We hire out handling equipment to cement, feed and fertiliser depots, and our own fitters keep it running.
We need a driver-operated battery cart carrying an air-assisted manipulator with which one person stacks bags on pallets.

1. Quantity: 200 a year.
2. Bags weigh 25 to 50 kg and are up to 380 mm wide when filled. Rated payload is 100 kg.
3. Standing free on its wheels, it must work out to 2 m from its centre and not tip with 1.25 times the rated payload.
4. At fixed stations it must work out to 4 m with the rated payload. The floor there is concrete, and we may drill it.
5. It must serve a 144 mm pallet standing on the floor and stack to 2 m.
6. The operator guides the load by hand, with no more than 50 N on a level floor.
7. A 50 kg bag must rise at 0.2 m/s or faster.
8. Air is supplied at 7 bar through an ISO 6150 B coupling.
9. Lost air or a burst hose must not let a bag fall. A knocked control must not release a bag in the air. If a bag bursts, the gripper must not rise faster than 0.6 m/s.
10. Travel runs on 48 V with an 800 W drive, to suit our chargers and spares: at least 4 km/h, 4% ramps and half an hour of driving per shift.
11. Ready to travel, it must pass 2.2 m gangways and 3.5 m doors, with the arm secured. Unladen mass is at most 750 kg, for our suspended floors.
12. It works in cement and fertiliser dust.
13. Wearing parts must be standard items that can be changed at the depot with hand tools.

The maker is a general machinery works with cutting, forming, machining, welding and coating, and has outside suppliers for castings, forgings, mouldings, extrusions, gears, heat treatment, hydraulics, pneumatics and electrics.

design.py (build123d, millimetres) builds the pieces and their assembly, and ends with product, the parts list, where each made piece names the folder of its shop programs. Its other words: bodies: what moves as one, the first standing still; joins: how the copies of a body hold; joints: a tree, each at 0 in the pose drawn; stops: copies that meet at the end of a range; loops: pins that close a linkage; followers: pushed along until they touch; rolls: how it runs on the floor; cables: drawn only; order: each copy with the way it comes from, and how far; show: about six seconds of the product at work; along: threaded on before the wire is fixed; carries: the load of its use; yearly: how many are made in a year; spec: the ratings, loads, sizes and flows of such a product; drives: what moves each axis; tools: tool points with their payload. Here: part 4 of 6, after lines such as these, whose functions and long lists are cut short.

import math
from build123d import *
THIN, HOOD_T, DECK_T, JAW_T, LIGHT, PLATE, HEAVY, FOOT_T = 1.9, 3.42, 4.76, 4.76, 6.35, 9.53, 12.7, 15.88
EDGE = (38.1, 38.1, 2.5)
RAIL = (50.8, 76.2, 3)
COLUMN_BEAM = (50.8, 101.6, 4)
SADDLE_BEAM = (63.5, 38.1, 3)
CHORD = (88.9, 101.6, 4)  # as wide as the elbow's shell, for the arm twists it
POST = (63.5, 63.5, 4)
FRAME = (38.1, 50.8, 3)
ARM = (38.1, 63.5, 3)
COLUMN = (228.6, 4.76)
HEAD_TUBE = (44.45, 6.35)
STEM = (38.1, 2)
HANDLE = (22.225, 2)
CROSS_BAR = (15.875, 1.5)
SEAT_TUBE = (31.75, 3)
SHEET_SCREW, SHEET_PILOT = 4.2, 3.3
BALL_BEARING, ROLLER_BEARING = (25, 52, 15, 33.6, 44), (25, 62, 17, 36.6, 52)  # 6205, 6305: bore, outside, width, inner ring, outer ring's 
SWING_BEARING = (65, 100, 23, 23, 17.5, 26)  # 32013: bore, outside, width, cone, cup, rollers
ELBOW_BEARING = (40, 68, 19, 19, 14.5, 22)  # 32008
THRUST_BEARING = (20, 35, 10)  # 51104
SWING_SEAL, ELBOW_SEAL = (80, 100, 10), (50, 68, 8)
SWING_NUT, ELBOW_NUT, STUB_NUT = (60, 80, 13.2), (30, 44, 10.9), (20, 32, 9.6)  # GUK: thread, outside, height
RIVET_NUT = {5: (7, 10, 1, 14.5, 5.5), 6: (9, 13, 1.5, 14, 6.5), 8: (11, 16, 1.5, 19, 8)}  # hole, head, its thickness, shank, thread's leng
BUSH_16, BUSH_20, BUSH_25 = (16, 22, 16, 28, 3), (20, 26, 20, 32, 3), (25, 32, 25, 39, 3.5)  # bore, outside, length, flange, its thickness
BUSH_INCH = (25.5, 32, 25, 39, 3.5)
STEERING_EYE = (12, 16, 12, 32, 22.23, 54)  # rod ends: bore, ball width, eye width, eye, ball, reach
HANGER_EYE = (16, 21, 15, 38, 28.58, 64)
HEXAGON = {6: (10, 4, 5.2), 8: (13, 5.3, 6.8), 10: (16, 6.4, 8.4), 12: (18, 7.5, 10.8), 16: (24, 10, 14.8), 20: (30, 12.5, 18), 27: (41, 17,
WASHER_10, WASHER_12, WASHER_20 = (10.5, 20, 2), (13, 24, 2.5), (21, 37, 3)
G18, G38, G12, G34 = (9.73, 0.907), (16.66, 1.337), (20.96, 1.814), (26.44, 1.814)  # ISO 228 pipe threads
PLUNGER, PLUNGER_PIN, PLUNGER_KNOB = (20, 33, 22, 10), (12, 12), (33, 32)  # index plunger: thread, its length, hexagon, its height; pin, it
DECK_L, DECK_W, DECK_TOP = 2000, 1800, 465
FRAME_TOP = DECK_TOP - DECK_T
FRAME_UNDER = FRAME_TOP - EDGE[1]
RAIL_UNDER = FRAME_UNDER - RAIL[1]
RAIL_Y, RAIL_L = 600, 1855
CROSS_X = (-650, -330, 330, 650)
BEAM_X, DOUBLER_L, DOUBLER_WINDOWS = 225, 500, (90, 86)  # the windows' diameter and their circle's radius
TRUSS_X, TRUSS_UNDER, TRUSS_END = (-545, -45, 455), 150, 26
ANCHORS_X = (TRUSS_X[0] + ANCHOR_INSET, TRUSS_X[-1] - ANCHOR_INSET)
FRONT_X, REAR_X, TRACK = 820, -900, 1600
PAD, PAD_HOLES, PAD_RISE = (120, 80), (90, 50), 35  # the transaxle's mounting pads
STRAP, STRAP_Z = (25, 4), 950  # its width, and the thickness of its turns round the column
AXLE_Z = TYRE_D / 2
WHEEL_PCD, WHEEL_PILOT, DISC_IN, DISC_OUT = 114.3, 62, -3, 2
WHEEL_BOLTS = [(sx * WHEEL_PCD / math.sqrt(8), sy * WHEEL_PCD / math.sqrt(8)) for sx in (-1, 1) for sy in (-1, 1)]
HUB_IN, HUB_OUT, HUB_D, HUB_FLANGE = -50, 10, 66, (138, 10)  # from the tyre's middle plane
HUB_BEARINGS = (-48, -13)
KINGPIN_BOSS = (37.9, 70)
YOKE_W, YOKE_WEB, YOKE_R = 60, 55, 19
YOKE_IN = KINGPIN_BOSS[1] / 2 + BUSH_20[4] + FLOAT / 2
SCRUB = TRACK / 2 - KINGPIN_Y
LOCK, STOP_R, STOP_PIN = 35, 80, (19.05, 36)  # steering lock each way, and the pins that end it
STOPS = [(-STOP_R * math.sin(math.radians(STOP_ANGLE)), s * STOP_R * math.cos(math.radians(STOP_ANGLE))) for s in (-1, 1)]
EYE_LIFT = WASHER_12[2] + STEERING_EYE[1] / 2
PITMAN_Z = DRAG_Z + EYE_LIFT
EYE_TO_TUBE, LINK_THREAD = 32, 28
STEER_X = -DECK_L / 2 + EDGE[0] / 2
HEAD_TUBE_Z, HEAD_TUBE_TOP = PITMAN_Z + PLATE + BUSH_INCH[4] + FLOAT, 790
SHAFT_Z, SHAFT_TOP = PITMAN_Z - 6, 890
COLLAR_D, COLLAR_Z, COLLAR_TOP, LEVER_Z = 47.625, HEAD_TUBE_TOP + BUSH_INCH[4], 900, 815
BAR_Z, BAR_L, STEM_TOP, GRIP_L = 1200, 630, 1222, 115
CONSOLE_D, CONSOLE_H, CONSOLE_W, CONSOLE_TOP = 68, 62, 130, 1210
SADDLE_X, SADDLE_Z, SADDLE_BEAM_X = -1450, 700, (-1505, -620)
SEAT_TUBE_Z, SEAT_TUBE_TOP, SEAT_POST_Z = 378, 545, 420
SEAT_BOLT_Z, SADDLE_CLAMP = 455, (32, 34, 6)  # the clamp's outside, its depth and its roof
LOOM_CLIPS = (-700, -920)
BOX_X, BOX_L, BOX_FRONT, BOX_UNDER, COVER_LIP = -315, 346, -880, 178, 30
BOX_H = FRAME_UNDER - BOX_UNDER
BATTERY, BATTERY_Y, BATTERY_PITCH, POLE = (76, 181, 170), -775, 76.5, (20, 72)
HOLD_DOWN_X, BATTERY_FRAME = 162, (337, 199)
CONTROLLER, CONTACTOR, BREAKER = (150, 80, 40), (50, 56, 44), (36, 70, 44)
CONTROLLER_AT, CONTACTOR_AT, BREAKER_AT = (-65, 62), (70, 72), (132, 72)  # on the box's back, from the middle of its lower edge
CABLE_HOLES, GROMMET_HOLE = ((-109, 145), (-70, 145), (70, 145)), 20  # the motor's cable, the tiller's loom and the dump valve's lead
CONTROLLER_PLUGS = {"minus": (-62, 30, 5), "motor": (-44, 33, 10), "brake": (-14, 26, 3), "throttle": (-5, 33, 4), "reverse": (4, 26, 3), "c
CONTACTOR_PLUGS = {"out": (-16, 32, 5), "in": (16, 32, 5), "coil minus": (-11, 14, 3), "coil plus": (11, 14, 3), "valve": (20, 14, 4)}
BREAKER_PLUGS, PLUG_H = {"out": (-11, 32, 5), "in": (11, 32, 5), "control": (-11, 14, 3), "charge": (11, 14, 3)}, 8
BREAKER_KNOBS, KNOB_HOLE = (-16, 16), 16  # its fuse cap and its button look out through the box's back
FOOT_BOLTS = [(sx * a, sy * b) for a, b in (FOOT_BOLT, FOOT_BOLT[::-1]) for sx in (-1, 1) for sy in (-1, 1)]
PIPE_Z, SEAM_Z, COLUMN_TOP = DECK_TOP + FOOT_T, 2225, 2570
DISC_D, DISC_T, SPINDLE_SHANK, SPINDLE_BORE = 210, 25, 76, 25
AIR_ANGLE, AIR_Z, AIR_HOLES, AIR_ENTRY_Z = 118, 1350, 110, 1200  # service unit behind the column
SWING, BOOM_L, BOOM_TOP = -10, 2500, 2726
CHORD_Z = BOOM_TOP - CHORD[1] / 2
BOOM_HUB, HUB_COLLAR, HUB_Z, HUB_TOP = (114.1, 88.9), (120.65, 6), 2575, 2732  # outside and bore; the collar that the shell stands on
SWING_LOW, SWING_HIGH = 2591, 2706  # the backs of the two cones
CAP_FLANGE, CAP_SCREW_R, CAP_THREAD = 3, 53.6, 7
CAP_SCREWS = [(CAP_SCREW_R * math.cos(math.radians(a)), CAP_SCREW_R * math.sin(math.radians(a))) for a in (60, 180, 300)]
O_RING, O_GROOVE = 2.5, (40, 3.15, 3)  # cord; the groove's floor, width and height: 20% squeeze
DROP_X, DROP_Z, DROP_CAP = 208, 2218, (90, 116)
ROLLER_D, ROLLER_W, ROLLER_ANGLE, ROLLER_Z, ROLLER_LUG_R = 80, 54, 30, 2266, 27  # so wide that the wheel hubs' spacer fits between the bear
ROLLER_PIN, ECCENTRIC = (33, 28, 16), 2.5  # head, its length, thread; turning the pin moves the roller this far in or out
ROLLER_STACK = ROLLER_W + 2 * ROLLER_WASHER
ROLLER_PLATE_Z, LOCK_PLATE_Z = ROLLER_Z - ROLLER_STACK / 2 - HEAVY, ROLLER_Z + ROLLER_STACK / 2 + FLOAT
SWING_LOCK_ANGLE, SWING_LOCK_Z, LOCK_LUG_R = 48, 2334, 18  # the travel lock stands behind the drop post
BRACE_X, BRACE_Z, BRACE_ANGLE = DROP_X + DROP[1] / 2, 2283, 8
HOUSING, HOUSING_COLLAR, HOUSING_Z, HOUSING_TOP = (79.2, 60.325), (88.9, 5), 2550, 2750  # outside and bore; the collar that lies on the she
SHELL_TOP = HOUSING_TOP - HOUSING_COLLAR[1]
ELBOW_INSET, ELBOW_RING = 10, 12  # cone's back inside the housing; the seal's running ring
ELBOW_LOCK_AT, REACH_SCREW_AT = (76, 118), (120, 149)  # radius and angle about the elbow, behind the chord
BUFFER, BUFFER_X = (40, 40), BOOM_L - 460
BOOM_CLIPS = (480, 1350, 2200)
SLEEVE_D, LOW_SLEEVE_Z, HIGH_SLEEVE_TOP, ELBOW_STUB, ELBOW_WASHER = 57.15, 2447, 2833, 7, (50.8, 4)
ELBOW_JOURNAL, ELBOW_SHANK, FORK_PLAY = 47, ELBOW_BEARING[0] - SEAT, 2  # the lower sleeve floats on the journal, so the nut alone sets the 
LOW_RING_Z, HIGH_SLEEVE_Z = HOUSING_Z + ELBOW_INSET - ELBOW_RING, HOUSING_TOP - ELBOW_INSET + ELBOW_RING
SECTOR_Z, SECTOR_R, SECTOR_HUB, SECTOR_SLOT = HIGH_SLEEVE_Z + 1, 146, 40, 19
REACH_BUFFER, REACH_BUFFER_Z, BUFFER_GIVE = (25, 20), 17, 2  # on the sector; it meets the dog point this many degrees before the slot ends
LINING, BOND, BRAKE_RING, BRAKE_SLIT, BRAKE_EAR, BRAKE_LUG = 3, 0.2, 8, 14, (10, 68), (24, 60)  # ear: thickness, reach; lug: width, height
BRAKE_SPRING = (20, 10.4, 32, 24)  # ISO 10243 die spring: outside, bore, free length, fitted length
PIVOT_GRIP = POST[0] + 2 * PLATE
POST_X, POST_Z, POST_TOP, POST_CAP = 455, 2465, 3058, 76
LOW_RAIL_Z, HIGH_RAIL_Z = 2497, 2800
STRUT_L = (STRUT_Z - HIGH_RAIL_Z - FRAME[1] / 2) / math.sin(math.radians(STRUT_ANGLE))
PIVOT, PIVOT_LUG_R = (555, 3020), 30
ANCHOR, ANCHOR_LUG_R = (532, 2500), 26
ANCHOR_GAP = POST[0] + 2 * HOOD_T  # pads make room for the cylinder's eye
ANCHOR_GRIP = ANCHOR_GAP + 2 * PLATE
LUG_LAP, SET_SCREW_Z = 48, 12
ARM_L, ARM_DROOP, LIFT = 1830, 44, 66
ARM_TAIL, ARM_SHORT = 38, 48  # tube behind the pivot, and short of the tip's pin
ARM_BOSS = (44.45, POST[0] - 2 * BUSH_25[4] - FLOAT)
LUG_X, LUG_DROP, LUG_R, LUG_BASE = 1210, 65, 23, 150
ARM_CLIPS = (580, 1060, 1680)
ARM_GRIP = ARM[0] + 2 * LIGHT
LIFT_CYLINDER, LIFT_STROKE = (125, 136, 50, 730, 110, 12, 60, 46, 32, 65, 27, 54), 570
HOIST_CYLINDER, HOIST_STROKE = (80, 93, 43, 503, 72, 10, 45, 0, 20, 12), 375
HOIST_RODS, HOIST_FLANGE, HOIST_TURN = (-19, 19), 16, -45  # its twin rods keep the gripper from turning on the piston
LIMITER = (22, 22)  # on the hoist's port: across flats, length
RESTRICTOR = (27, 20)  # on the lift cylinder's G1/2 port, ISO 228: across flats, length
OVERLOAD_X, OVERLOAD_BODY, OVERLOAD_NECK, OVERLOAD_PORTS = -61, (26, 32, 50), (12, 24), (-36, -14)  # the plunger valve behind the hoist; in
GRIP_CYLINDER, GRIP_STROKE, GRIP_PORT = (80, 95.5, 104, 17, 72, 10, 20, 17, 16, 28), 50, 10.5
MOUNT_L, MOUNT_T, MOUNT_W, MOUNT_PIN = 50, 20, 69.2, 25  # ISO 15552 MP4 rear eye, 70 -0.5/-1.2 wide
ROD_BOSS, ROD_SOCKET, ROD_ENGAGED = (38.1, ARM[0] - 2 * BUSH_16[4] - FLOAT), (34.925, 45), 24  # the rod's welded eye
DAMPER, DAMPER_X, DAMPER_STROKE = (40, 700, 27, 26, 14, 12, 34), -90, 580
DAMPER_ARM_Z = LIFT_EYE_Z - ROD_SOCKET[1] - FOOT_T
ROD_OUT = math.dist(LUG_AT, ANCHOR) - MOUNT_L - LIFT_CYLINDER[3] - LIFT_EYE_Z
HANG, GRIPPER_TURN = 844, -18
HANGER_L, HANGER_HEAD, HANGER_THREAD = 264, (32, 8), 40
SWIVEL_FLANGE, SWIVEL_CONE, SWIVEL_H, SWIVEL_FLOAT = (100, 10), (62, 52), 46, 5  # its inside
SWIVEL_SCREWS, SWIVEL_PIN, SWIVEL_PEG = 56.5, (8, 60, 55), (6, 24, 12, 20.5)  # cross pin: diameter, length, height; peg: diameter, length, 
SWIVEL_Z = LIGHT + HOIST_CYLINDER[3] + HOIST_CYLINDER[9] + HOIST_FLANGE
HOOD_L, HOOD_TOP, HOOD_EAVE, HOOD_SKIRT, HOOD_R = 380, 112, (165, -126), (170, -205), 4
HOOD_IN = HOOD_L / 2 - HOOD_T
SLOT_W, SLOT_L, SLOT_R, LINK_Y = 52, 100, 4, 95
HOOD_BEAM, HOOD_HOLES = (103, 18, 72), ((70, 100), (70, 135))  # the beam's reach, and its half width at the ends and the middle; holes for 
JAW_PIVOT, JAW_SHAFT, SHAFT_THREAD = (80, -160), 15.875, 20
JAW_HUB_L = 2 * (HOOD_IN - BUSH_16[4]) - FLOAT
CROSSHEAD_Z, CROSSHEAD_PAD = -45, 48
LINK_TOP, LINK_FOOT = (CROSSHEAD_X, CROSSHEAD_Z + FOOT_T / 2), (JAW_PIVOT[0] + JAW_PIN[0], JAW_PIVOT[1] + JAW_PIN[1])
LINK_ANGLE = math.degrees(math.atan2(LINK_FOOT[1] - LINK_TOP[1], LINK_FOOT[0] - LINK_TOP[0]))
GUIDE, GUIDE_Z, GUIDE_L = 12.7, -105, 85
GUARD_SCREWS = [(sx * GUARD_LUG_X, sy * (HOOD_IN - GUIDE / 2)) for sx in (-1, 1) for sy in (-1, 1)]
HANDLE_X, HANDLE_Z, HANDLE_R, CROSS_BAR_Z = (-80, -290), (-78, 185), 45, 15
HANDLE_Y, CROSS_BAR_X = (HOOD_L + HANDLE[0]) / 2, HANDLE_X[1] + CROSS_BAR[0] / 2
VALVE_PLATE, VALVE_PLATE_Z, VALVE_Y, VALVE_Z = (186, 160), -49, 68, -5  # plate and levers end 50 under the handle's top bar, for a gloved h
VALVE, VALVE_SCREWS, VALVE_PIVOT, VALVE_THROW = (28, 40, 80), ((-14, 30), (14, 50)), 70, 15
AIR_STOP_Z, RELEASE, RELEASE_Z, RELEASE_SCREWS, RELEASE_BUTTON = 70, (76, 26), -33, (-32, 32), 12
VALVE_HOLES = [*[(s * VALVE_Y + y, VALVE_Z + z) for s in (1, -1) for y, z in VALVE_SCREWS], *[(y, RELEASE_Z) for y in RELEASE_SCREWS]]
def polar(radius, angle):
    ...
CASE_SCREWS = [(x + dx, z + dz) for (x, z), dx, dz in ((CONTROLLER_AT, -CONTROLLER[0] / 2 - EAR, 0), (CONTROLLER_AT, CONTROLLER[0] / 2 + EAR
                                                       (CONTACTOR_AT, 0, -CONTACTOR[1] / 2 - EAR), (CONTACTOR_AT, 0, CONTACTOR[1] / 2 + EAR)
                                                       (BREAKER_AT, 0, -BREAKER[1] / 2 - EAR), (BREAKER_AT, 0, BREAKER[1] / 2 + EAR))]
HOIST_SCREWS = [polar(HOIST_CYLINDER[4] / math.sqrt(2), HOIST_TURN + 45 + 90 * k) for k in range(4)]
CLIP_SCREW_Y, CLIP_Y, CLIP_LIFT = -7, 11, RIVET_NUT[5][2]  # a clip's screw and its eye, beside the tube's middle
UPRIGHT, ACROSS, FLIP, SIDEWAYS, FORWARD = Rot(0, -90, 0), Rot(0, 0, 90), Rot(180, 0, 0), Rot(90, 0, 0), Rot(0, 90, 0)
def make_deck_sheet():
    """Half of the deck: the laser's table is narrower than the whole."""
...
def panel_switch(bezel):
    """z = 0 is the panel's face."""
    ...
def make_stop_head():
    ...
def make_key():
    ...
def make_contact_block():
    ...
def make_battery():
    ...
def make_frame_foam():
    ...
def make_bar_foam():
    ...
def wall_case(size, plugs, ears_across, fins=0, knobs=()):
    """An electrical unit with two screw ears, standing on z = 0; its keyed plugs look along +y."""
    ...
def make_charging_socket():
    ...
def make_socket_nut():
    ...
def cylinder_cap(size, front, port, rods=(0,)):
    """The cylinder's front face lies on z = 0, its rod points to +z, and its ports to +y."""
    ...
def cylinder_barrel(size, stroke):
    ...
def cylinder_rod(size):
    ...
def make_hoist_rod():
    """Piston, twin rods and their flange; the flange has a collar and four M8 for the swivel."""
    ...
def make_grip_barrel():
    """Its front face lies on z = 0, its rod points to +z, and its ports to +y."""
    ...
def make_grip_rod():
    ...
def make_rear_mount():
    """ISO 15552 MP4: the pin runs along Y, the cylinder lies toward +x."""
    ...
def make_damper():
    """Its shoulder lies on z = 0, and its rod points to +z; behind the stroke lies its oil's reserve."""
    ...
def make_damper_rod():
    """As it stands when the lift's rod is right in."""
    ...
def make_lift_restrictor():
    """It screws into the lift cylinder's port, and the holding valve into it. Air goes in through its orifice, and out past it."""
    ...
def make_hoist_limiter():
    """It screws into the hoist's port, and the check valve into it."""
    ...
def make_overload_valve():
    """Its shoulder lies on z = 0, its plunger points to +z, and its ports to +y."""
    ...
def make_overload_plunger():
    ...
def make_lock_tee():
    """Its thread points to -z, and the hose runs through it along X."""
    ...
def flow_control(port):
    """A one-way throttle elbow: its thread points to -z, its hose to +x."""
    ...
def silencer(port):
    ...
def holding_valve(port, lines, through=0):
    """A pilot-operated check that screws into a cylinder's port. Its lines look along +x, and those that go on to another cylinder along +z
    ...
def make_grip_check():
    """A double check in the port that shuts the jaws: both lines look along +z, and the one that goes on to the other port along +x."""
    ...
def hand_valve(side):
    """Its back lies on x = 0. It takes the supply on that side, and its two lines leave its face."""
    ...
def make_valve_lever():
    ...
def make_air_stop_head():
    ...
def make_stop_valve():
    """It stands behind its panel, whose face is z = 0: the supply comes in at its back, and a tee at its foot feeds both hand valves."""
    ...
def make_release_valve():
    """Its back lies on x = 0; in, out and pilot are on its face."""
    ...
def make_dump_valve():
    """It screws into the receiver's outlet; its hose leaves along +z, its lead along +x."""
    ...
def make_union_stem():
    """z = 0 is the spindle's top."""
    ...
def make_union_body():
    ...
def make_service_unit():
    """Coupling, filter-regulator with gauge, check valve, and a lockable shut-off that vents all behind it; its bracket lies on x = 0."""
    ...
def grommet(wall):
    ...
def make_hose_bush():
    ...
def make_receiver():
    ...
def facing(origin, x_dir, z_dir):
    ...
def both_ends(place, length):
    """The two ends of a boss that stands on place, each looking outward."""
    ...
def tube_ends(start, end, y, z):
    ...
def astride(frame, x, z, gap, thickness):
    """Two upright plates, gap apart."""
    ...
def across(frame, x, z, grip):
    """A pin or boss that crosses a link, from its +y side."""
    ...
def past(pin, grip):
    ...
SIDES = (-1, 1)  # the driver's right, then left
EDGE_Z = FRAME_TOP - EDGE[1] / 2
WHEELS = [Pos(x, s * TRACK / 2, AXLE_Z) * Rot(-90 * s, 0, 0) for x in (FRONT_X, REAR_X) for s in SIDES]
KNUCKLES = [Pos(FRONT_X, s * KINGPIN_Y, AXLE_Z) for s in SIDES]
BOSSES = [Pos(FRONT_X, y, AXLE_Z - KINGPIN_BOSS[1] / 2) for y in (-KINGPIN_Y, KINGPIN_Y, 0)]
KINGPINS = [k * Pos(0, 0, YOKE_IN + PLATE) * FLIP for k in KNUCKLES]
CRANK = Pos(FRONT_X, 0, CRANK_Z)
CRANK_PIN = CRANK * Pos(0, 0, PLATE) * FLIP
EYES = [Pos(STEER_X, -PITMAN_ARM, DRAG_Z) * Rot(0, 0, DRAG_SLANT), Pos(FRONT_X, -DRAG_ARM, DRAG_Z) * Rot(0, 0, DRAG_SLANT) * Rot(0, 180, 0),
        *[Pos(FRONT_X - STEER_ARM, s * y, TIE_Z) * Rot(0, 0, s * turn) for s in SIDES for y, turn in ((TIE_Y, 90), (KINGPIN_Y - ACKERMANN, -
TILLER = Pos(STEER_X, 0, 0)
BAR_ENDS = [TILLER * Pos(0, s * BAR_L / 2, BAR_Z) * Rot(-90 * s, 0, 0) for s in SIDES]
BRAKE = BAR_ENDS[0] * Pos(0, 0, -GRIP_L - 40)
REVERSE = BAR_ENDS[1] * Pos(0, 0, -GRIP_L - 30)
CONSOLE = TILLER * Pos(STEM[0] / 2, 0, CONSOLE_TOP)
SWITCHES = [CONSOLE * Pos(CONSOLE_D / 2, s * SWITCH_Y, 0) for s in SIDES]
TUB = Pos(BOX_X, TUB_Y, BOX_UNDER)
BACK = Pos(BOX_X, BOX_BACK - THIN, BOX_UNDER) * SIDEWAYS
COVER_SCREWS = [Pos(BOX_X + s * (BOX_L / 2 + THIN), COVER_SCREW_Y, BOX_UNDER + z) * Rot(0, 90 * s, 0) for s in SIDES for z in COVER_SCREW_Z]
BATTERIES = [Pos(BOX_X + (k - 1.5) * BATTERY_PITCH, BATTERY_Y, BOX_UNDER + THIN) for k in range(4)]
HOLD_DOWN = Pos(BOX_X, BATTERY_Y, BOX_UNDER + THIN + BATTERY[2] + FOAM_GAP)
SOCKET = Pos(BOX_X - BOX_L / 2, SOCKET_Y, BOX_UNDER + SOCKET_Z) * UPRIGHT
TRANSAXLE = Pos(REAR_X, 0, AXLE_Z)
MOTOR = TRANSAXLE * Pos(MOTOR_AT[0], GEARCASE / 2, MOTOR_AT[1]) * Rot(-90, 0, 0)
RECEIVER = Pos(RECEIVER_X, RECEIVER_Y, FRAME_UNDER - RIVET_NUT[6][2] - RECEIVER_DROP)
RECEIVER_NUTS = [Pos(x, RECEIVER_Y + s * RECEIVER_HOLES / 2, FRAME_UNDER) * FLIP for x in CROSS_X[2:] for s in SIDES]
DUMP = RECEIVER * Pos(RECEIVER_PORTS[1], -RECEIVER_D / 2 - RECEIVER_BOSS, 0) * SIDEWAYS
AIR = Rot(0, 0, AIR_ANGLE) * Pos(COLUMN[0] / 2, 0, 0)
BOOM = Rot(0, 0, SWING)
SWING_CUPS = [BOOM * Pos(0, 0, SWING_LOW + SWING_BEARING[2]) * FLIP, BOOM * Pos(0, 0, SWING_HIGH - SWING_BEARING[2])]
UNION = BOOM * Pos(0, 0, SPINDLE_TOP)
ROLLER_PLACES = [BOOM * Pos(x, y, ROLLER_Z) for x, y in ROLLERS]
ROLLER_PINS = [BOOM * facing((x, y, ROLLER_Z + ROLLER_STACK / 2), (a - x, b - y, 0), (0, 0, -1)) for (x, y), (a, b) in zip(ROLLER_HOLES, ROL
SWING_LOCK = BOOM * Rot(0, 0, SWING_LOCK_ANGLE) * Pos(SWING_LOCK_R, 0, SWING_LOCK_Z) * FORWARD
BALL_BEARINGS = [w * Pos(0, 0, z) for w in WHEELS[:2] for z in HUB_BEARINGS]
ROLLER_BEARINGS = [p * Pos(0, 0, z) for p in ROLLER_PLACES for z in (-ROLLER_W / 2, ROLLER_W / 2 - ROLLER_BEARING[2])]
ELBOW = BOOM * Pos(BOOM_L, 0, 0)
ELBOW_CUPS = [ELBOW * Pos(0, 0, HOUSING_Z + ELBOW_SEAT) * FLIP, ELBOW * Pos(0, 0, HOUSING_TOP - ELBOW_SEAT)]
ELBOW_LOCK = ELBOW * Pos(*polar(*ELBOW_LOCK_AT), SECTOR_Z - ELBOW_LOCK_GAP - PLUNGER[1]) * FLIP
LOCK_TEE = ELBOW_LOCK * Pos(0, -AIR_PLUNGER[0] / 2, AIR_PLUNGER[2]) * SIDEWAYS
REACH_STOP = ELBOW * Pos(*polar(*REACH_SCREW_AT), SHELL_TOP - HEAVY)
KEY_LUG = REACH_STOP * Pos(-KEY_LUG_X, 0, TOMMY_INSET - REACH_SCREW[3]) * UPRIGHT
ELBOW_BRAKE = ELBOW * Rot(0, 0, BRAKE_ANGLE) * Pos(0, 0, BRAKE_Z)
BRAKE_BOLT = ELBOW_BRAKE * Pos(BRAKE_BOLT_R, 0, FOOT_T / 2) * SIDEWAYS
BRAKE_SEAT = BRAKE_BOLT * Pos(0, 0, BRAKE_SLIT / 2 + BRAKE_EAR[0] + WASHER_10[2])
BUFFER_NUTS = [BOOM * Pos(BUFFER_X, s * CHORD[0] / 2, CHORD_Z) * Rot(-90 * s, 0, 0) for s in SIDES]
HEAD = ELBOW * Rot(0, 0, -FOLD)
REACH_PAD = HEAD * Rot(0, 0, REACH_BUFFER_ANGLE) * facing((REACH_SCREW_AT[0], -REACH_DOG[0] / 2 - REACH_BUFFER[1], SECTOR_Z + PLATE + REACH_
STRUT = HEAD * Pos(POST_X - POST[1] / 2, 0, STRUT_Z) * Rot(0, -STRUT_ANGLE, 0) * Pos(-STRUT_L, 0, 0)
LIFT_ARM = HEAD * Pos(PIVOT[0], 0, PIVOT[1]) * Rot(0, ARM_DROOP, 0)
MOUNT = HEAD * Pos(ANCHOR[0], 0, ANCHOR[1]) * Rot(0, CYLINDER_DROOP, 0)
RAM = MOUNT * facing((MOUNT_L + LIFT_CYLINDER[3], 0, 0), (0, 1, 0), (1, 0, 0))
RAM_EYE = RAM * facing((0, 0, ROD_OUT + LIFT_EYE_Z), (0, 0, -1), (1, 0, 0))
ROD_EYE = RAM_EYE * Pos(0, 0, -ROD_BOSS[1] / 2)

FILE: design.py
RAM_PORT = MOUNT * Pos(MOUNT_L + LIFT_CYLINDER[2] / 2, 0, LIFT_CYLINDER[1] / 2)
HOLDING = RAM_PORT * Pos(0, 0, RESTRICTOR[1])
RAM_VENT = MOUNT * Pos(MOUNT_L + LIFT_CYLINDER[3] - LIFT_CYLINDER[2] / 2, 0, LIFT_CYLINDER[1] / 2)
REGULATOR = RAM * Pos(DAMPER_X, 0, 0)
PIVOT_PIN, ANCHOR_PIN = across(HEAD, *PIVOT, PIVOT_GRIP), across(HEAD, *ANCHOR, ANCHOR_GRIP)
ARM_PINS = [across(LIFT_ARM, LUG_X, -LUG_DROP, ARM_GRIP), across(LIFT_ARM, ARM_L, 0, ARM_GRIP)]
TIP = LIFT_ARM * Pos(ARM_L, 0, 0) * Rot(0, -ARM_DROOP, 0)
TIP_EYE = TIP * facing((0, 0, 0), (0, 0, -1), (0, 1, 0))
GRIPPER = Pos(TIP.position) * Pos(0, 0, -HANG) * Rot(0, 0, GRIPPER_TURN)
HALVES = [GRIPPER, GRIPPER * Rot(0, 0, 180)]
JAWS = [h * Pos(JAW_PIVOT[0], 0, JAW_PIVOT[1]) for h in HALVES]
PUSHER = GRIPPER * Pos(0, 0, CROSSHEAD_Z)
GRIP_ELBOW, GRIP_CHECK = [PUSHER * facing((0, GRIP_CYLINDER[1] / 2, z), (0, 0, s), (0, 1, 0)) for z, s in ((-GRIP_PORT, -1), (GRIP_PORT - GRIP_CYLINDER[2], 1))]
HOIST_BASE = GRIPPER * Rot(0, 0, HOIST_TURN)
HOIST = HOIST_BASE * Pos(0, 0, LIGHT + HOIST_CYLINDER[3])
HOIST_PORT, HOIST_VENT = [HOIST * facing((0, HOIST_CYLINDER[1] / 2, z), (0, 0, -1), (0, 1, 0)) for z in (-HOIST_CYLINDER[2] / 2, HOIST_CYLINDER[2] / 2 - HOIST_CYLINDER[3])]
HOIST_CHECK, OVERLOAD = HOIST_PORT * Pos(0, 0, LIMITER[1]), HOIST * Pos(OVERLOAD_X, 0, 0)
SWIVEL_BASE = HOIST_BASE * Pos(0, 0, SWIVEL_Z)
GUARD = GRIPPER * Pos(0, 0, HOOD_SKIRT[1])
THRUST = SWIVEL_BASE * Pos(0, 0, SWIVEL_FLOAT + HANGER_HEAD[1] + THRUST_BEARING[2]) * FLIP
VALVE_FACE = GRIPPER * Pos(CROSS_BAR_X + CROSS_BAR[0] / 2 + DECK_T, 0, 0)
VALVES = [VALVE_FACE * Pos(0, y, VALVE_Z) for y in (VALVE_Y, -VALVE_Y)]  # lift, jaws
AIR_STOP, RELEASER = VALVE_FACE * Pos(-DECK_T, 0, AIR_STOP_Z) * UPRIGHT, VALVE_FACE * Pos(0, 0, RELEASE_Z)
LEVERS = [v * Pos(VALVE[0] / 2, 0, VALVE_PIVOT) for v in VALVES]
CLIP_NUTS = [*[BOOM * Pos(x, CLIP_SCREW_Y, BOOM_TOP) for x in BOOM_CLIPS], STRUT * Pos(STRUT_L / 2, CLIP_SCREW_Y, FRAME[1] / 2),
             *[LIFT_ARM * Pos(x, CLIP_SCREW_Y, ARM[1] / 2) for x in ARM_CLIPS],
             *[facing((x, SADDLE_BEAM[0] / 2, FRAME_UNDER - SADDLE_BEAM[1] / 2 + CLIP_SCREW_Y), (-1, 0, 0), (0, 1, 0)) for x in LOOM_CLIPS]]
CLIPS = [nut * Pos(0, 0, CLIP_LIFT) for nut in CLIP_NUTS]


def copies(piece, places):
    return [place * piece for place in places]


def square(place, pitch):
    return [place * Pos(sx * pitch / 2, sy * pitch / 2, 0) for sx in SIDES for sy in SIDES]


if __name__ == "__main__":
    assembly = Compound(children=[
        *copies(make_rail(), [Pos(-DECK_L / 2, s * RAIL_Y, RAIL_UNDER + RAIL[1] / 2) for s in SIDES]),  # Rail
        *copies(make_column_beam(), [Pos(s * BEAM_X, RAIL[0] / 2 - RAIL_Y, RAIL_UNDER + COLUMN_BEAM[1] / 2) * ACROSS for s in SIDES]),  # Column beam
        Pos(0, 0, FRAME_TOP - HEAVY) * make_doubler(),  # Doubler-1
        *copies(make_cross_tube(), [Pos(x, 0, EDGE_Z) * ACROSS for x in CROSS_X]),  # Cross tube
        *copies(make_side_tube(), [Pos(EDGE[0] - DECK_L / 2, s * (DECK_W - EDGE[0]) / 2, EDGE_Z) for s in SIDES]),  # Side tube
        Pos(-STEER_X, -DECK_W / 2, EDGE_Z) * ACROSS * make_front_tube(),  # Front tube-1
        *copies(make_rear_tube(), [Pos(STEER_X, 0, EDGE_Z) * Rot(0, 0, 90 * s) for s in SIDES]),  # Rear tube
        Pos(STEER_X, 0, FRAME_UNDER - SADDLE_BEAM[1] / 2) * make_saddle_beam(),  # Saddle beam-1
        Pos(STEER_X, 0, HEAD_TUBE_Z) * make_head_tube(),  # Head tube-1

        Pos(SADDLE_X, 0, SEAT_TUBE_Z) * make_seat_tube(),  # Seat tube-1
        *copies(make_truss_post(), [Pos(x, s * RAIL_Y, RAIL_UNDER) * FORWARD for s in SIDES for x in TRUSS_X]),  # Truss post
        *copies(make_truss_chord(), [Pos(0, s * RAIL_Y, TRUSS_UNDER + EDGE[1] / 2) for s in SIDES]),  # Truss chord
        *copies(make_anchor_sleeve(), [Pos(x, s * RAIL_Y, TRUSS_UNDER + EDGE[1] / 2) for s in SIDES for x in ANCHORS_X]),  # Anchor sleeve
        *copies(make_front_leg(), [Pos(FRONT_X, s * RAIL_Y, RAIL_UNDER) * FORWARD for s in SIDES]),  # Front leg
        *copies(make_rear_leg(), [Pos(REAR_X, s * RAIL_Y, RAIL_UNDER) * FORWARD for s in SIDES]),  # Rear leg
        *copies(make_axle_pad(), [TRANSAXLE * Pos(0, s * RAIL_Y, PAD_RISE) for s in SIDES]),  # Axle pad
        Pos(FRONT_X, 0, AXLE_Z) * ACROSS * make_axle_beam(),  # Axle beam-1
        *copies(make_kingpin_boss(), BOSSES),  # Kingpin boss
        BACK * Pos(0, 0, -THIN) * make_box_back(),  # Box back-1
        TUB * make_box_tub(),  # Box tub-1
        Pos(BOX_X, BATTERY_Y, BOX_UNDER + THIN) * make_battery_frame(),  # Battery frame-1
        *copies(make_deck_sheet(), [Pos(0, 0, DECK_TOP) * FLIP, Pos(0, 0, FRAME_TOP)]),  # Deck sheet
        *copies(make_steering_gusset(), [facing((STEER_X - s * LIGHT / 2, s * HEAD_TUBE[0] / 2, DECK_TOP), (0, s, 0), (s, 0, 0)) for s in SIDES]),  # Steering gusset
        *copies(tube_plug(EDGE), [Pos(x, s * DECK_W / 2, EDGE_Z) * Rot(-90 * s, 0, 0) for x in (STEER_X, -STEER_X) for s in SIDES]),  # Tube plug
        *copies(tube_plug(EDGE), [p for s in SIDES for p in tube_ends(TRUSS_X[0] - TRUSS_END, TRUSS_X[-1] + TRUSS_END, s * RAIL_Y, TRUSS_UNDER + EDGE[1] / 2)]),  # Truss plug
        *copies(tube_plug(RAIL), [p for s in SIDES for p in tube_ends(-DECK_L / 2, RAIL_L - DECK_L / 2, s * RAIL_Y, RAIL_UNDER + RAIL[1] / 2)]),  # Rail plug
        *copies(tube_plug(SADDLE_BEAM), [*tube_ends(*SADDLE_BEAM_X, 0, FRAME_UNDER - SADDLE_BEAM[1] / 2), *[LIFT_ARM * p * ACROSS for p in tube_ends(-ARM_TAIL, ARM_L - ARM_SHORT, 0, 0)]]),  # Beam plug
        # Drive axle and wheels
        TRANSAXLE * make_transaxle(),  # Transaxle-1
        MOTOR * make_drive_motor(),  # Drive motor-1
        *copies(make_half_shaft(), WHEELS[2:]),  # Half shaft
        *copies(hexagon_bolt(10, 25), [TRANSAXLE * Pos(sx * PAD_HOLES[0] / 2, s * RAIL_Y + sy * PAD_HOLES[1] / 2, PAD_RISE - 12) * FLIP for s in SIDES for sx in SIDES for sy in SIDES]),  # Axle bolt
        *copies(make_tyre(), WHEELS),  # Tyre
        *copies(make_rim(), WHEELS),  # Rim
        *copies(hexagon_bolt(10, 16), [w * Pos(x, y, DISC_OUT) for w in WHEELS for x, y in WHEEL_BOLTS]),  # Wheel bolt
        # Steered axle
        *copies(flanged_bush(*BUSH_20), [*[p for b in BOSSES for p in both_ends(b, KINGPIN_BOSS[1])], SWIVEL_BASE * Pos(0, 0, SWIVEL_H)]),  # Bush 20
        *copies(make_yoke(), [k * Rot(0, 0, 90 * s) for k, s in zip(KNUCKLES, SIDES)]),  # Yoke
        *copies(make_stub_axle(), [w * Pos(0, 0, YOKE_WEB - SCRUB) for w in WHEELS[:2]]),  # Stub axle
        *copies(make_steering_arm(), [KNUCKLES[0] * Pos(0, 0, YOKE_IN + PLATE) * FLIP, KNUCKLES[1] * Pos(0, 0, YOKE_IN)]),  # Steering arm
        *copies(make_kingpin(), KINGPINS),  # Kingpin
        *copies(make_wheel_hub(), WHEELS[:2]),  # Wheel hub
        *copies(ball_bearing_inner(BALL_BEARING), BALL_BEARINGS),  # Inner ring
        *copies(ball_bearing_outer(BALL_BEARING), BALL_BEARINGS),  # Outer ring
        *copies(ball_bearing_inner(ROLLER_BEARING), ROLLER_BEARINGS),  # Roller inner ring
        *copies(ball_bearing_outer(ROLLER_BEARING), ROLLER_BEARINGS),  # Roller outer ring
        *copies(make_hub_spacer(), [p * Pos(0, 0, size[2]) for size, places in ((BALL_BEARING, BALL_BEARINGS), (ROLLER_BEARING, ROLLER_BEARINGS)) for p in places[::2]]),  # Hub spacer
        *copies(slotted_nut(*STUB_NUT), [w * Pos(0, 0, HUB_BEARINGS[1] + BALL_BEARING[2]) for w in WHEELS[:2]]),  # Stub nut
        *copies(make_dust_cap(), [w * Pos(0, 0, HUB_OUT) for w in WHEELS[:2]]),  # Dust cap
        CRANK * make_bell_crank(),  # Bell crank-1
        CRANK_PIN * make_crank_pin(),  # Crank pin-1
        *copies(make_stop_pin(), [CRANK * Pos(x, y, PLATE - 2 - STOP_PIN[1]) for x, y in STOPS]),  # Stop pin
        *copies(circlip(20), [*[past(p, 2 * (YOKE_IN + PLATE)) for p in KINGPINS], past(CRANK_PIN, PLATE + 2 * YOKE_IN)]),  # Circlip 20
        *copies(rod_end(STEERING_EYE, False), EYES),  # Steering eye
        *copies(rod_end_ball(STEERING_EYE), EYES),  # Steering ball
        *copies(hexagon_nut(12, 6), [e * Pos(EYE_TO_TUBE - 6, 0, 0) * FORWARD * Rot(0, 0, 30) for e in EYES] + [e * Pos(0, 0, EYE_LIFT + PLATE) for e in EYES]),  # Thin nut 12
        *copies(washer(*WASHER_12), [e * Pos(0, 0, STEERING_EYE[1] / 2) for e in EYES]),  # Eye washer
        *copies(hexagon_bolt(12, 35), [e * Pos(0, 0, -STEERING_EYE[1] / 2) * FLIP for e in EYES]),  # Eye bolt
        EYES[0] * Pos(EYE_TO_TUBE, 0, 0) * FORWARD * make_drag_link(),  # Drag link-1
        *copies(make_tie_rod(), [e * Pos(EYE_TO_TUBE, 0, 0) * FORWARD for e in EYES[2::2]]),  # Tie rod
        # Tiller and saddle
        *copies(flanged_bush(*BUSH_INCH), both_ends(Pos(STEER_X, 0, HEAD_TUBE_Z), HEAD_TUBE_TOP - HEAD_TUBE_Z)),  # Steering bush
        TILLER * Pos(0, 0, SHAFT_Z) * make_steering_shaft(),  # Steering shaft-1
        TILLER * Pos(0, 0, PITMAN_Z) * make_pitman_arm(),  # Pitman arm-1
        TILLER * Pos(0, 0, COLLAR_Z) * make_stem_collar(),  # Stem collar-1
        TILLER * Pos(0, 0, COLLAR_TOP) * make_stem(),  # Stem-1
        TILLER * Pos(0, 0, STEM_TOP) * round_plug(STEM),  # Stem plug-1
        TILLER * Pos(0, 0, BAR_Z) * SIDEWAYS * make_handlebar(),  # Handlebar-1
        TILLER * facing((-COLLAR_D / 2, 0, LEVER_Z), (0, 0, -1), (-1, 0, 0)) * make_clamping_lever(),  # Clamping lever-1
        CONSOLE * make_console(),  # Console-1
        *copies(make_console_end(), astride(CONSOLE, 0, 0, CONSOLE_W, THIN)),  # Console end
        SWITCHES[0] * panel_switch(9),  # Key switch-1
        SWITCHES[0] * make_key(),  # Key-1
        SWITCHES[0] * make_contact_block(),  # Key contacts-1
        SWITCHES[1] * panel_switch(11),  # Stop button-1
        SWITCHES[1] * make_stop_head(),  # Stop head-1
        SWITCHES[1] * make_contact_block(),  # Stop contacts-1
        BRAKE * make_brake_lever(),  # Brake lever-1
        BAR_ENDS[0] * Rot(0, 0, 180) * make_throttle(),  # Throttle-1
        REVERSE * make_reverse_switch(),  # Reverse switch-1
        BAR_ENDS[1] * make_grip(),  # Grip-1
        Pos(SADDLE_X, 0, SEAT_POST_Z) * make_seat_post(),  # Seat post-1
        Pos(SADDLE_X, -SEAT_TUBE[0] / 2, SEAT_BOLT_Z) * SIDEWAYS * hexagon_bolt(8, 45),  # Seat bolt-1
        Pos(SADDLE_X, SEAT_TUBE[0] / 2, SEAT_BOLT_Z) * Rot(-90, 0, 0) * lock_nut(8),  # Seat nut-1
        Pos(SADDLE_X, 0, SADDLE_Z) * make_saddle(),  # Saddle-1
        Pos(SADDLE_X, 0, SADDLE_Z) * make_saddle_clamp(),  # Saddle clamp-1
        # Battery box
        BACK * Pos(*CONTROLLER_AT, 0) * wall_case(CONTROLLER, CONTROLLER_PLUGS, True, 7),  # Controller-1
        BACK * Pos(*CONTACTOR_AT, 0) * wall_case(CONTACTOR, CONTACTOR_PLUGS, False),  # Contactor-1
        BACK * Pos(*BREAKER_AT, 0) * wall_case(BREAKER, BREAKER_PLUGS, False, knobs=BREAKER_KNOBS),  # Breaker-1
        *copies(round_screw(SHEET_SCREW, 9.5, 8, 3.1, 1.5, 3), [*[BACK * Pos(x, z, 2) for x, z in CASE_SCREWS], *COVER_SCREWS]),  # Sheet screw
        *copies(grommet(THIN), [BACK * Pos(x, z, 0) for x, z in CABLE_HOLES]),  # Cable grommet
        SOCKET * make_charging_socket(),  # Charging socket-1
        SOCKET * Pos(0, 0, -THIN) * FLIP * make_socket_nut(),  # Socket nut-1
        *copies(make_battery(), [b * Rot(0, 0, 180 * k) for k, b in enumerate(BATTERIES)]),  # Battery
        Pos(BOX_X, BATTERY_Y, BOX_UNDER + THIN) * make_frame_foam(),  # Frame foam-1
        HOLD_DOWN * make_hold_down(),  # Hold down-1
        HOLD_DOWN * make_bar_foam(),  # Bar foam-1
        *copies(hexagon_bolt(6, 180), [Pos(BOX_X + s * HOLD_DOWN_X, BATTERY_Y, BOX_UNDER) * FLIP for s in SIDES]),  # Battery bolt
        Pos(BOX_X, BOX_FRONT, BOX_UNDER + BOX_H / 2) * Rot(-90, 0, 0) * make_box_cover(),  # Box cover-1
        # Column and air supply
        Pos(0, 0, DECK_TOP) * make_foot_plate(),  # Foot plate-1
        Pos(0, 0, PIPE_Z) * Rot(0, 0, AIR_ANGLE) * make_column_pipe(),  # Column pipe-1
        *copies(make_column_gusset(), [Rot(0, 0, 90 * k) * Pos(COLUMN[0] / 2, LIGHT / 2, PIPE_Z) * SIDEWAYS for k in range(4)]),  # Column gusset
        Pos(0, 0, SEAM_Z) * Rot(0, 0, SWING + SWING_LOCK_ANGLE) * make_column_head(),  # Column head-1
        Pos(0, 0, COLUMN_TOP - DISC_T) * make_head_disc(),  # Head disc-1
        Pos(0, 0, COLUMN_TOP) * make_spindle(),  # Spindle-1
        *copies(washer(*WASHER_20), [Pos(x, y, PIPE_Z) for x, y in FOOT_BOLTS]),  # Foot washer
        *copies(hexagon_bolt(20, 65), [Pos(x, y, PIPE_Z + WASHER_20[2]) for x, y in FOOT_BOLTS]),  # Foot bolt
        *copies(lock_nut(20), [Pos(x, y, FRAME_TOP - HEAVY) * FLIP for x, y in FOOT_BOLTS]),  # Foot nut
        AIR * Pos(0, 0, AIR_Z) * make_service_unit(),  # Service unit-1
        AIR * Pos(0, 0, AIR_ENTRY_Z) * FORWARD * grommet(COLUMN[1] + 0.6),  # Grommet-1
        Pos(0, 0, STRAP_Z) * make_gripper_strap(),  # Gripper strap-1
        RECEIVER * make_receiver(),  # Receiver-1
        DUMP * make_dump_valve(),  # Dump valve-1
        *copies(round_screw(6, 10, 10, 6, 0.6, 5), [AIR * Pos(3, 0, AIR_Z + s * AIR_HOLES / 2) * FORWARD for s in SIDES]),  # Bracket screw
        *copies(rivet_nut(6), RECEIVER_NUTS),  # Rivet nut 6
        *copies(round_screw(6, 20, 10, 6, 0.6, 5), [nut * Pos(0, 0, RIVET_NUT[6][2] + 4) for nut in RECEIVER_NUTS]),  # Receiver screw
        Pos(0, 0, FRAME_TOP - HEAVY) * FLIP * make_hose_bush(),  # Hose bush-1
        # Boom
        BOOM * Pos(0, 0, HUB_Z + HUB_COLLAR[1]) * make_hub_shell(),  # Hub shell-1
        BOOM * Pos(0, 0, HUB_Z) * make_boom_hub(),  # Boom hub-1
        BOOM * Pos(0, 0, CHORD_Z) * make_boom_chord(),  # Boom chord-1
        ELBOW * Pos(0, 0, HOUSING_Z) * make_elbow_shell(),  # Elbow shell-1
        ELBOW * Pos(0, 0, HOUSING_TOP) * Rot(0, 180, 0) * make_elbow_housing(),  # Elbow housing-1
        ELBOW * Pos(0, 0, SHELL_TOP - HEAVY) * make_stop_plate(),  # Stop plate-1
        KEY_LUG * Pos(0, 0, -PLATE) * make_key_lug(),  # Key lug-1
        BRAKE_BOLT * Pos(0, 0, -BRAKE_SLIT / 2) * make_brake_lug(),  # Brake lug-1
        BOOM * Pos(DROP_X, 0, BOOM_TOP - CHORD[1] - LIGHT) * make_drop_cap(),  # Drop cap-1
        BOOM * Pos(DROP_X, 0, DROP_Z) * UPRIGHT * make_drop_post(),  # Drop post-1
        BOOM * Pos(BRACE_X, 0, BRACE_Z) * Rot(0, -BRACE_ANGLE, 0) * make_boom_brace(),  # Boom brace-1
        BOOM * Pos(0, 0, ROLLER_PLATE_Z) * make_roller_plate(),  # Roller plate-1
        BOOM * Pos(0, 0, LOCK_PLATE_Z) * make_lock_plate(),  # Lock plate-1
        SWING_LOCK * Pos(0, 0, -HEAVY) * make_lock_lug(),  # Lock lug-1
        SWING_LOCK * make_plunger_body(),  # Swing lock-1
        SWING_LOCK * make_plunger_pin(),  # Swing lock pin-1
        *copies(taper_cup(SWING_BEARING), SWING_CUPS),  # Swing cup
        *copies(taper_cone(SWING_BEARING), SWING_CUPS),  # Swing cone
        Pos(0, 0, HUB_Z + 1) * lip_seal(*SWING_SEAL),  # Swing seal-1
        Pos(0, 0, SWING_HIGH) * slotted_nut(*SWING_NUT),  # Swing nut-1
        BOOM * Pos(0, 0, HUB_TOP) * make_hub_cap(),  # Hub cap-1
        *copies(round_screw(3, 8, 5.7, 1.65, 1.3, 2), [BOOM * Pos(x, y, HUB_TOP + CAP_FLANGE) for x, y in CAP_SCREWS]),  # Cap screw
        Pos(0, 0, HUB_TOP + O_GROOVE[2] + O_GROOVE[1] / 2) * make_o_ring(),  # O ring-1
        UNION * make_union_stem(),  # Union stem-1
        UNION * make_union_body(),  # Union body-1
        *copies(make_grease_nipple(), [BOOM * Pos(0, BOOM_HUB[0] / 2, (HUB_Z + HUB_TOP) / 2) * Rot(-90, 0, 0),
                                       ELBOW * Pos(0, HOUSING[0] / 2, (HOUSING_Z + HOUSING_TOP) / 2) * Rot(-90, 0, 0)]),  # Grease nipple
        *copies(make_roller(), [p * Pos(0, 0, -ROLLER_W / 2) for p in ROLLER_PLACES]),  # Roller
        *copies(make_roller_washer(), [q for p in ROLLER_PLACES for q in both_ends(p * Pos(0, 0, -ROLLER_W / 2), ROLLER_W)]),  # Roller washer
        *copies(make_roller_pin(), ROLLER_PINS),  # Roller pin
        *copies(hexagon_nut(ROLLER_PIN[2], HEXAGON[16][2]), [p * Pos(0, 0, ROLLER_STACK + HEAVY) for p in ROLLER_PINS]),  # Roller nut
        *copies(rivet_nut(8), BUFFER_NUTS),  # Rivet nut 8
        *copies(stud_buffer(BUFFER, 20), [nut * Pos(0, 0, RIVET_NUT[8][2]) for nut in BUFFER_NUTS]),  # Fold buffer
        # Elbow and head frame
        *copies(taper_cup(ELBOW_BEARING), ELBOW_CUPS),  # Elbow cup
        *copies(taper_cone(ELBOW_BEARING), ELBOW_CUPS),  # Elbow cone
        *copies(lip_seal(*ELBOW_SEAL), [ELBOW * Pos(0, 0, HOUSING_Z + 0.5), ELBOW * Pos(0, 0, HOUSING_TOP - 0.5) * FLIP]),  # Elbow seal
        *copies(make_seal_ring(), [HEAD * Pos(0, 0, z) for z in (LOW_RING_Z, HIGH_SLEEVE_Z - ELBOW_RING)]),  # Seal ring
        HEAD * Pos(0, 0, LOW_SLEEVE_Z) * make_lower_sleeve(),  # Lower sleeve-1
        HEAD * Pos(0, 0, HIGH_SLEEVE_Z) * make_upper_sleeve(),  # Upper sleeve-1
        HEAD * Pos(0, 0, SECTOR_Z) * make_sector(),  # Sector-1
        REACH_PAD * Pos(0, 0, -PLATE) * make_buffer_lug(),  # Buffer lug-1
        REACH_PAD * stud_buffer(REACH_BUFFER, 10),  # Reach buffer-1
        *copies(make_head_rail(), [HEAD * Pos(0, 0, z) for z in (LOW_RAIL_Z, HIGH_RAIL_Z)]),  # Head rail
        HEAD * Pos(POST_X, 0, POST_Z) * UPRIGHT * make_head_post(),  # Head post-1
        HEAD * Pos(POST_X, 0, POST_TOP) * make_post_cap(),  # Post cap-1
        STRUT * make_head_strut(),  # Head strut-1
        *copies(make_pivot_lug(), astride(HEAD, *PIVOT, POST[0], PLATE)),  # Pivot lug
        *copies(make_anchor_pad(), astride(HEAD, POST_X + POST[1] / 2 - 6, ANCHOR[1], POST[0], HOOD_T)),  # Anchor pad
        *copies(make_anchor_lug(), astride(HEAD, *ANCHOR, ANCHOR_GAP, PLATE)),  # Anchor lug
        HEAD * Pos(0, 0, LOW_SLEEVE_Z) * make_elbow_pin(),  # Elbow pin-1
        HEAD * Pos(0, -ELBOW_JOURNAL / 2 - 5.99, LOW_SLEEVE_Z + SET_SCREW_Z) * SIDEWAYS * make_set_screw(),  # Set screw-1
        HEAD * Pos(0, 0, HIGH_SLEEVE_TOP) * make_elbow_washer(),  # Elbow washer-1
        HEAD * Pos(0, 0, HIGH_SLEEVE_TOP + ELBOW_WASHER[1]) * slotted_nut(*ELBOW_NUT),  # Elbow nut-1
        REACH_STOP * make_reach_screw(),  # Reach screw-1
        KEY_LUG * make_reach_lock(),  # Reach lock-1
        KEY_LUG * make_reach_lock_pin(),  # Reach lock pin-1
        ELBOW_LOCK * make_air_plunger_body(),  # Elbow lock-1
        ELBOW_LOCK * make_air_plunger_pin(),  # Elbow lock pin-1
        LOCK_TEE * make_lock_tee(),  # Lock tee-1
        ELBOW * Pos(*polar(*ELBOW_LOCK_AT), SHELL_TOP - HEAVY) * FLIP * hexagon_nut(PLUNGER[0], 10),  # Thin nut 20-1
        ELBOW_BRAKE * make_brake_collar(),  # Brake collar-1
        ELBOW_BRAKE * make_brake_lining(),  # Brake lining-1
        BRAKE_SEAT * make_brake_spring(),  # Brake spring-1
        *copies(washer(*WASHER_10), both_ends(BRAKE_SEAT, BRAKE_SPRING[3])),  # Brake washer
        BRAKE_SEAT * Pos(0, 0, BRAKE_SPRING[3] + WASHER_10[2]) * hexagon_bolt(10, 80),  # Brake bolt-1
        BRAKE_BOLT * FLIP * Pos(0, 0, BRAKE_SLIT / 2 + BRAKE_EAR[0]) * hexagon_nut(10, HEXAGON[10][2]),  # Brake nut-1
        # Lift arm and cylinder
        LIFT_ARM * make_arm_tube(),  # Arm tube-1
        across(LIFT_ARM, 0, 0, ARM_BOSS[1]) * make_arm_boss(),  # Arm boss-1
        *copies(flanged_bush(*BUSH_25), both_ends(across(LIFT_ARM, 0, 0, ARM_BOSS[1]), ARM_BOSS[1])),  # Bush 25
        *copies(make_arm_lug(), astride(LIFT_ARM, LUG_X, -LUG_DROP, ARM[0], LIGHT)),  # Arm lug
        *copies(make_tip_cheek(), astride(LIFT_ARM, ARM_L, 0, ARM[0], LIGHT)),  # Tip cheek
        RAM * cylinder_cap(LIFT_CYLINDER, True, G12),  # Lift front cap-1
        RAM * cylinder_barrel(LIFT_CYLINDER, LIFT_STROKE),  # Lift barrel-1
        RAM * cylinder_cap(LIFT_CYLINDER, False, G12),  # Lift rear cap-1
        RAM * Pos(0, 0, ROD_OUT) * cylinder_rod(LIFT_CYLINDER),  # Lift rod-1
        MOUNT * make_rear_mount(),  # Rear mount-1

        *copies(round_screw(12, 30, 18, 12, 1.2, 10), [*square(MOUNT * Pos(MOUNT_L - MOUNT_T + 6, 0, 0) * UPRIGHT, LIFT_CYLINDER[4]), *square(RAM * Pos(0, 0, PLATE), LIFT_CYLINDER[4])[:2]]),  # Mount screw
        RAM_PORT * make_lift_restrictor(),  # Lift restrictor-1
        HOLDING * holding_valve(G12, 2),  # Holding valve-1
        RAM_VENT * silencer(G12),  # Lift silencer-1
        RAM * make_damper_plate(),  # Damper plate-1
        REGULATOR * make_damper(),  # Damper-1
        REGULATOR * Pos(0, 0, ROD_OUT) * make_damper_rod(),  # Damper rod-1
        RAM * Pos(0, 0, ROD_OUT + DAMPER_ARM_Z) * make_damper_arm(),  # Damper arm-1
        REGULATOR * Pos(0, 0, ROD_OUT + DAMPER_ARM_Z + FOOT_T) * lock_nut(DAMPER[5]),  # Damper nut-1
        *copies(hexagon_nut(LIFT_CYLINDER[10], 13.5), [RAM_EYE * Pos(ROD_SOCKET[1] + FOOT_T, 0, 0) * FORWARD, REGULATOR * Pos(0, 0, PLATE)]),  # Rod nut
        RAM_EYE * FORWARD * make_rod_socket(),  # Rod socket-1
        ROD_EYE * make_rod_boss(),  # Rod boss-1
        PIVOT_PIN * make_pivot_pin(),  # Pivot pin-1
        ANCHOR_PIN * make_anchor_pin(),  # Anchor pin-1
        *copies(circlip(25), [past(PIVOT_PIN, PIVOT_GRIP), past(ANCHOR_PIN, ANCHOR_GRIP)]),  # Circlip 25
        *copies(make_arm_pin(), ARM_PINS),  # Arm pin
        *copies(circlip(16), [past(p, ARM_GRIP) for p in ARM_PINS]),  # Circlip 16
        # Hanger
        *copies(make_tip_spacer(), both_ends(TIP_EYE * Pos(0, 0, -HANGER_EYE[1] / 2), HANGER_EYE[1])),  # Tip spacer
        TIP_EYE * rod_end(HANGER_EYE, True),  # Hanger eye-1
        TIP_EYE * rod_end_ball(HANGER_EYE),  # Hanger ball-1
        *copies(hexagon_nut(16, 8), [TIP_EYE * Pos(HANGER_EYE[5], 0, 0) * FORWARD, GRIPPER * Pos(0, 0, -HOOD_T - HEAVY) * FLIP]),  # Thin nut 16
        SWIVEL_BASE * Pos(0, 0, SWIVEL_FLOAT) * make_hanger(),  # Hanger-1
        SWIVEL_BASE * make_swivel_housing(),  # Swivel housing-1
        THRUST * make_thrust_seat(),  # Thrust seat-1
        THRUST * make_thrust_race(),  # Thrust race-1
        SWIVEL_BASE * Pos(0, -THRUST_BEARING[0] / 2, SWIVEL_PIN[2]) * Rot(-90, 0, 0) * dowel_pin(*SWIVEL_PIN[:2]),  # Swivel pin-1
        SWIVEL_BASE * Pos(0, -SWIVEL_PEG[3], SWIVEL_H - SWIVEL_PEG[2]) * dowel_pin(*SWIVEL_PEG[:2]),  # Swivel peg-1
        # Hoist
        HOIST * cylinder_cap(HOIST_CYLINDER, True, G38, HOIST_RODS),  # Hoist front cap-1
        HOIST * cylinder_barrel(HOIST_CYLINDER, HOIST_STROKE),  # Hoist barrel-1
        HOIST * cylinder_cap(HOIST_CYLINDER, False, G38),  # Hoist rear cap-1
        HOIST * make_hoist_rod(),  # Hoist rod-1
        SWIVEL_BASE * Pos(0, 0, SWIVEL_FLANGE[1]) * make_striker(),  # Striker-1
        *copies(round_screw(8, 25, 13, 8, 0.8, 6), [p * Pos(0, 0, z) for p, z in zip(square(SWIVEL_BASE * Pos(0, 0, SWIVEL_FLANGE[1]), SWIVEL_SCREWS), (HOOD_T, HOOD_T, 0, 0))]),  # Cylinder screw
        *copies(round_screw(10, 40, 16, 10, 1, 8), [GRIPPER * Pos(x, y, -HOOD_T - HEAVY) * FLIP for x, y in HOIST_SCREWS]),  # Hoist screw
        HOIST_PORT * make_hoist_limiter(),  # Hoist limiter-1
        HOIST_CHECK * holding_valve(G38, 3, 2),  # Hoist check-1
        HOIST * make_overload_plate(),  # Overload plate-1
        *copies(round_screw(10, 20, 17.5, 5.5, 4.4, 6), square(HOIST * Pos(0, 0, DECK_T), HOIST_CYLINDER[4])[:2]),  # Overload screw
        OVERLOAD * make_overload_valve(),  # Overload valve-1
        OVERLOAD * make_overload_plunger(),  # Overload plunger-1
        OVERLOAD * Pos(0, 0, DECK_T) * hexagon_nut(OVERLOAD_NECK[0], 6),  # Overload nut-1
        HOIST_VENT * silencer(G38),  # Hoist silencer-1
        # Gripper
        GRIPPER * make_hood(),  # Hood-1
        *copies(make_hood_end(), astride(GRIPPER, 0, 0, 2 * HOOD_IN, HOOD_T)),  # Hood end
        GRIPPER * make_cylinder_seat(),  # Cylinder seat-1
        GRIPPER * Pos(0, 0, -HOOD_T - HEAVY) * make_hood_beam(),  # Hood beam-1
        *copies(grommet(HOOD_T), [GRIPPER * Pos(x, y, 0) for x, y in HOOD_HOLES]),  # Hood grommet
        *copies(make_guide_bar(), [h * Pos(0, GUIDE / 2 - HOOD_IN, GUIDE_Z) for h in HALVES]),  # Guide bar
        GUARD * make_guard(),  # Guard-1
        *copies(make_guard_lug(), [GUARD * Pos(x, y, THIN) for x, y in GUARD_SCREWS]),  # Guard lug
        *copies(round_screw(6, 12, 10.5, 3.3, 2.6, 4), [GUARD * Pos(x, y, 0) * FLIP for x, y in GUARD_SCREWS]),  # Guard screw
        GRIPPER * make_handle(),  # Handle-1
        *copies(round_plug(HANDLE), [GRIPPER * Pos(HANDLE_X[0], s * HANDLE_Y, HANDLE_Z[0]) * FORWARD for s in SIDES]),  # Handle plug
        GRIPPER * Pos(CROSS_BAR_X, 0, CROSS_BAR_Z) * facing((0, 0, 0), (1, 0, 0), (0, 1, 0)) * make_cross_bar(),  # Cross bar-1
        VALVE_FACE * facing((-DECK_T, 0, 0), (0, 1, 0), (1, 0, 0)) * make_valve_plate(),  # Valve plate-1
        PUSHER * make_grip_barrel(),  # Grip barrel-1
        PUSHER * make_grip_rod(),  # Grip rod-1
        *copies(round_screw(10, 30, 16, 10, 1, 8), square(PUSHER * Pos(0, 0, FOOT_T), GRIP_CYLINDER[4])),  # Crosshead screw
        GRIP_ELBOW * flow_control(G18),  # Grip throttle-1
        GRIP_CHECK * make_grip_check(),  # Grip check-1
        PUSHER * make_crosshead(),  # Crosshead-1
        *copies(make_jaw_link(), [h * Pos(LINK_TOP[0], -LINK_Y - 0.2, LINK_TOP[1]) * SIDEWAYS * Rot(0, 0, LINK_ANGLE) for h in HALVES]),  # Jaw link
        *copies(make_link_screw(), [h * Pos(x, -LINK_Y, z) * SIDEWAYS for x, z in (LINK_TOP, LINK_FOOT) for h in HALVES]),  # Link screw
        *copies(make_jaw(), JAWS),  # Jaw
        *copies(make_jaw_hub(), [across(j, 0, 0, JAW_HUB_L) for j in JAWS]),  # Jaw hub
        *copies(make_jaw_lug(), [j * Pos(0, PLATE - LINK_Y, 0) * SIDEWAYS for j in JAWS]),  # Jaw lug
        *copies(flanged_bush(*BUSH_16), [*[p for j in JAWS for p in both_ends(across(j, 0, 0, JAW_HUB_L), JAW_HUB_L)], *both_ends(ROD_EYE, ROD_BOSS[1])]),  # Bush 16
        *copies(make_jaw_shaft(), [across(j, 0, 0, 2 * HOOD_IN) for j in JAWS]),  # Jaw shaft
        *copies(round_screw(8, 20, 14, 4.4, 3.5, 5), [p for j in JAWS for p in both_ends(across(j, 0, 0, HOOD_L), HOOD_L)]),  # Shaft screw
        VALVES[0] * hand_valve(-1),  # Lift valve-1
        VALVES[1] * hand_valve(1),  # Jaw valve-1
        LEVERS[0] * make_valve_lever(),  # Lift lever-1
        LEVERS[1] * make_valve_lever(),  # Jaw lever-1
        AIR_STOP * make_air_stop_head(),  # Air stop head-1
        AIR_STOP * make_stop_valve(),  # Air stop valve-1
        RELEASER * make_release_valve(),  # Release valve-1
        *copies(round_screw(4, 35, 7, 4, 0.4, 3), [VALVE_FACE * Pos(VALVE[0], y, z) * FORWARD for y, z in VALVE_HOLES]),  # Valve screw
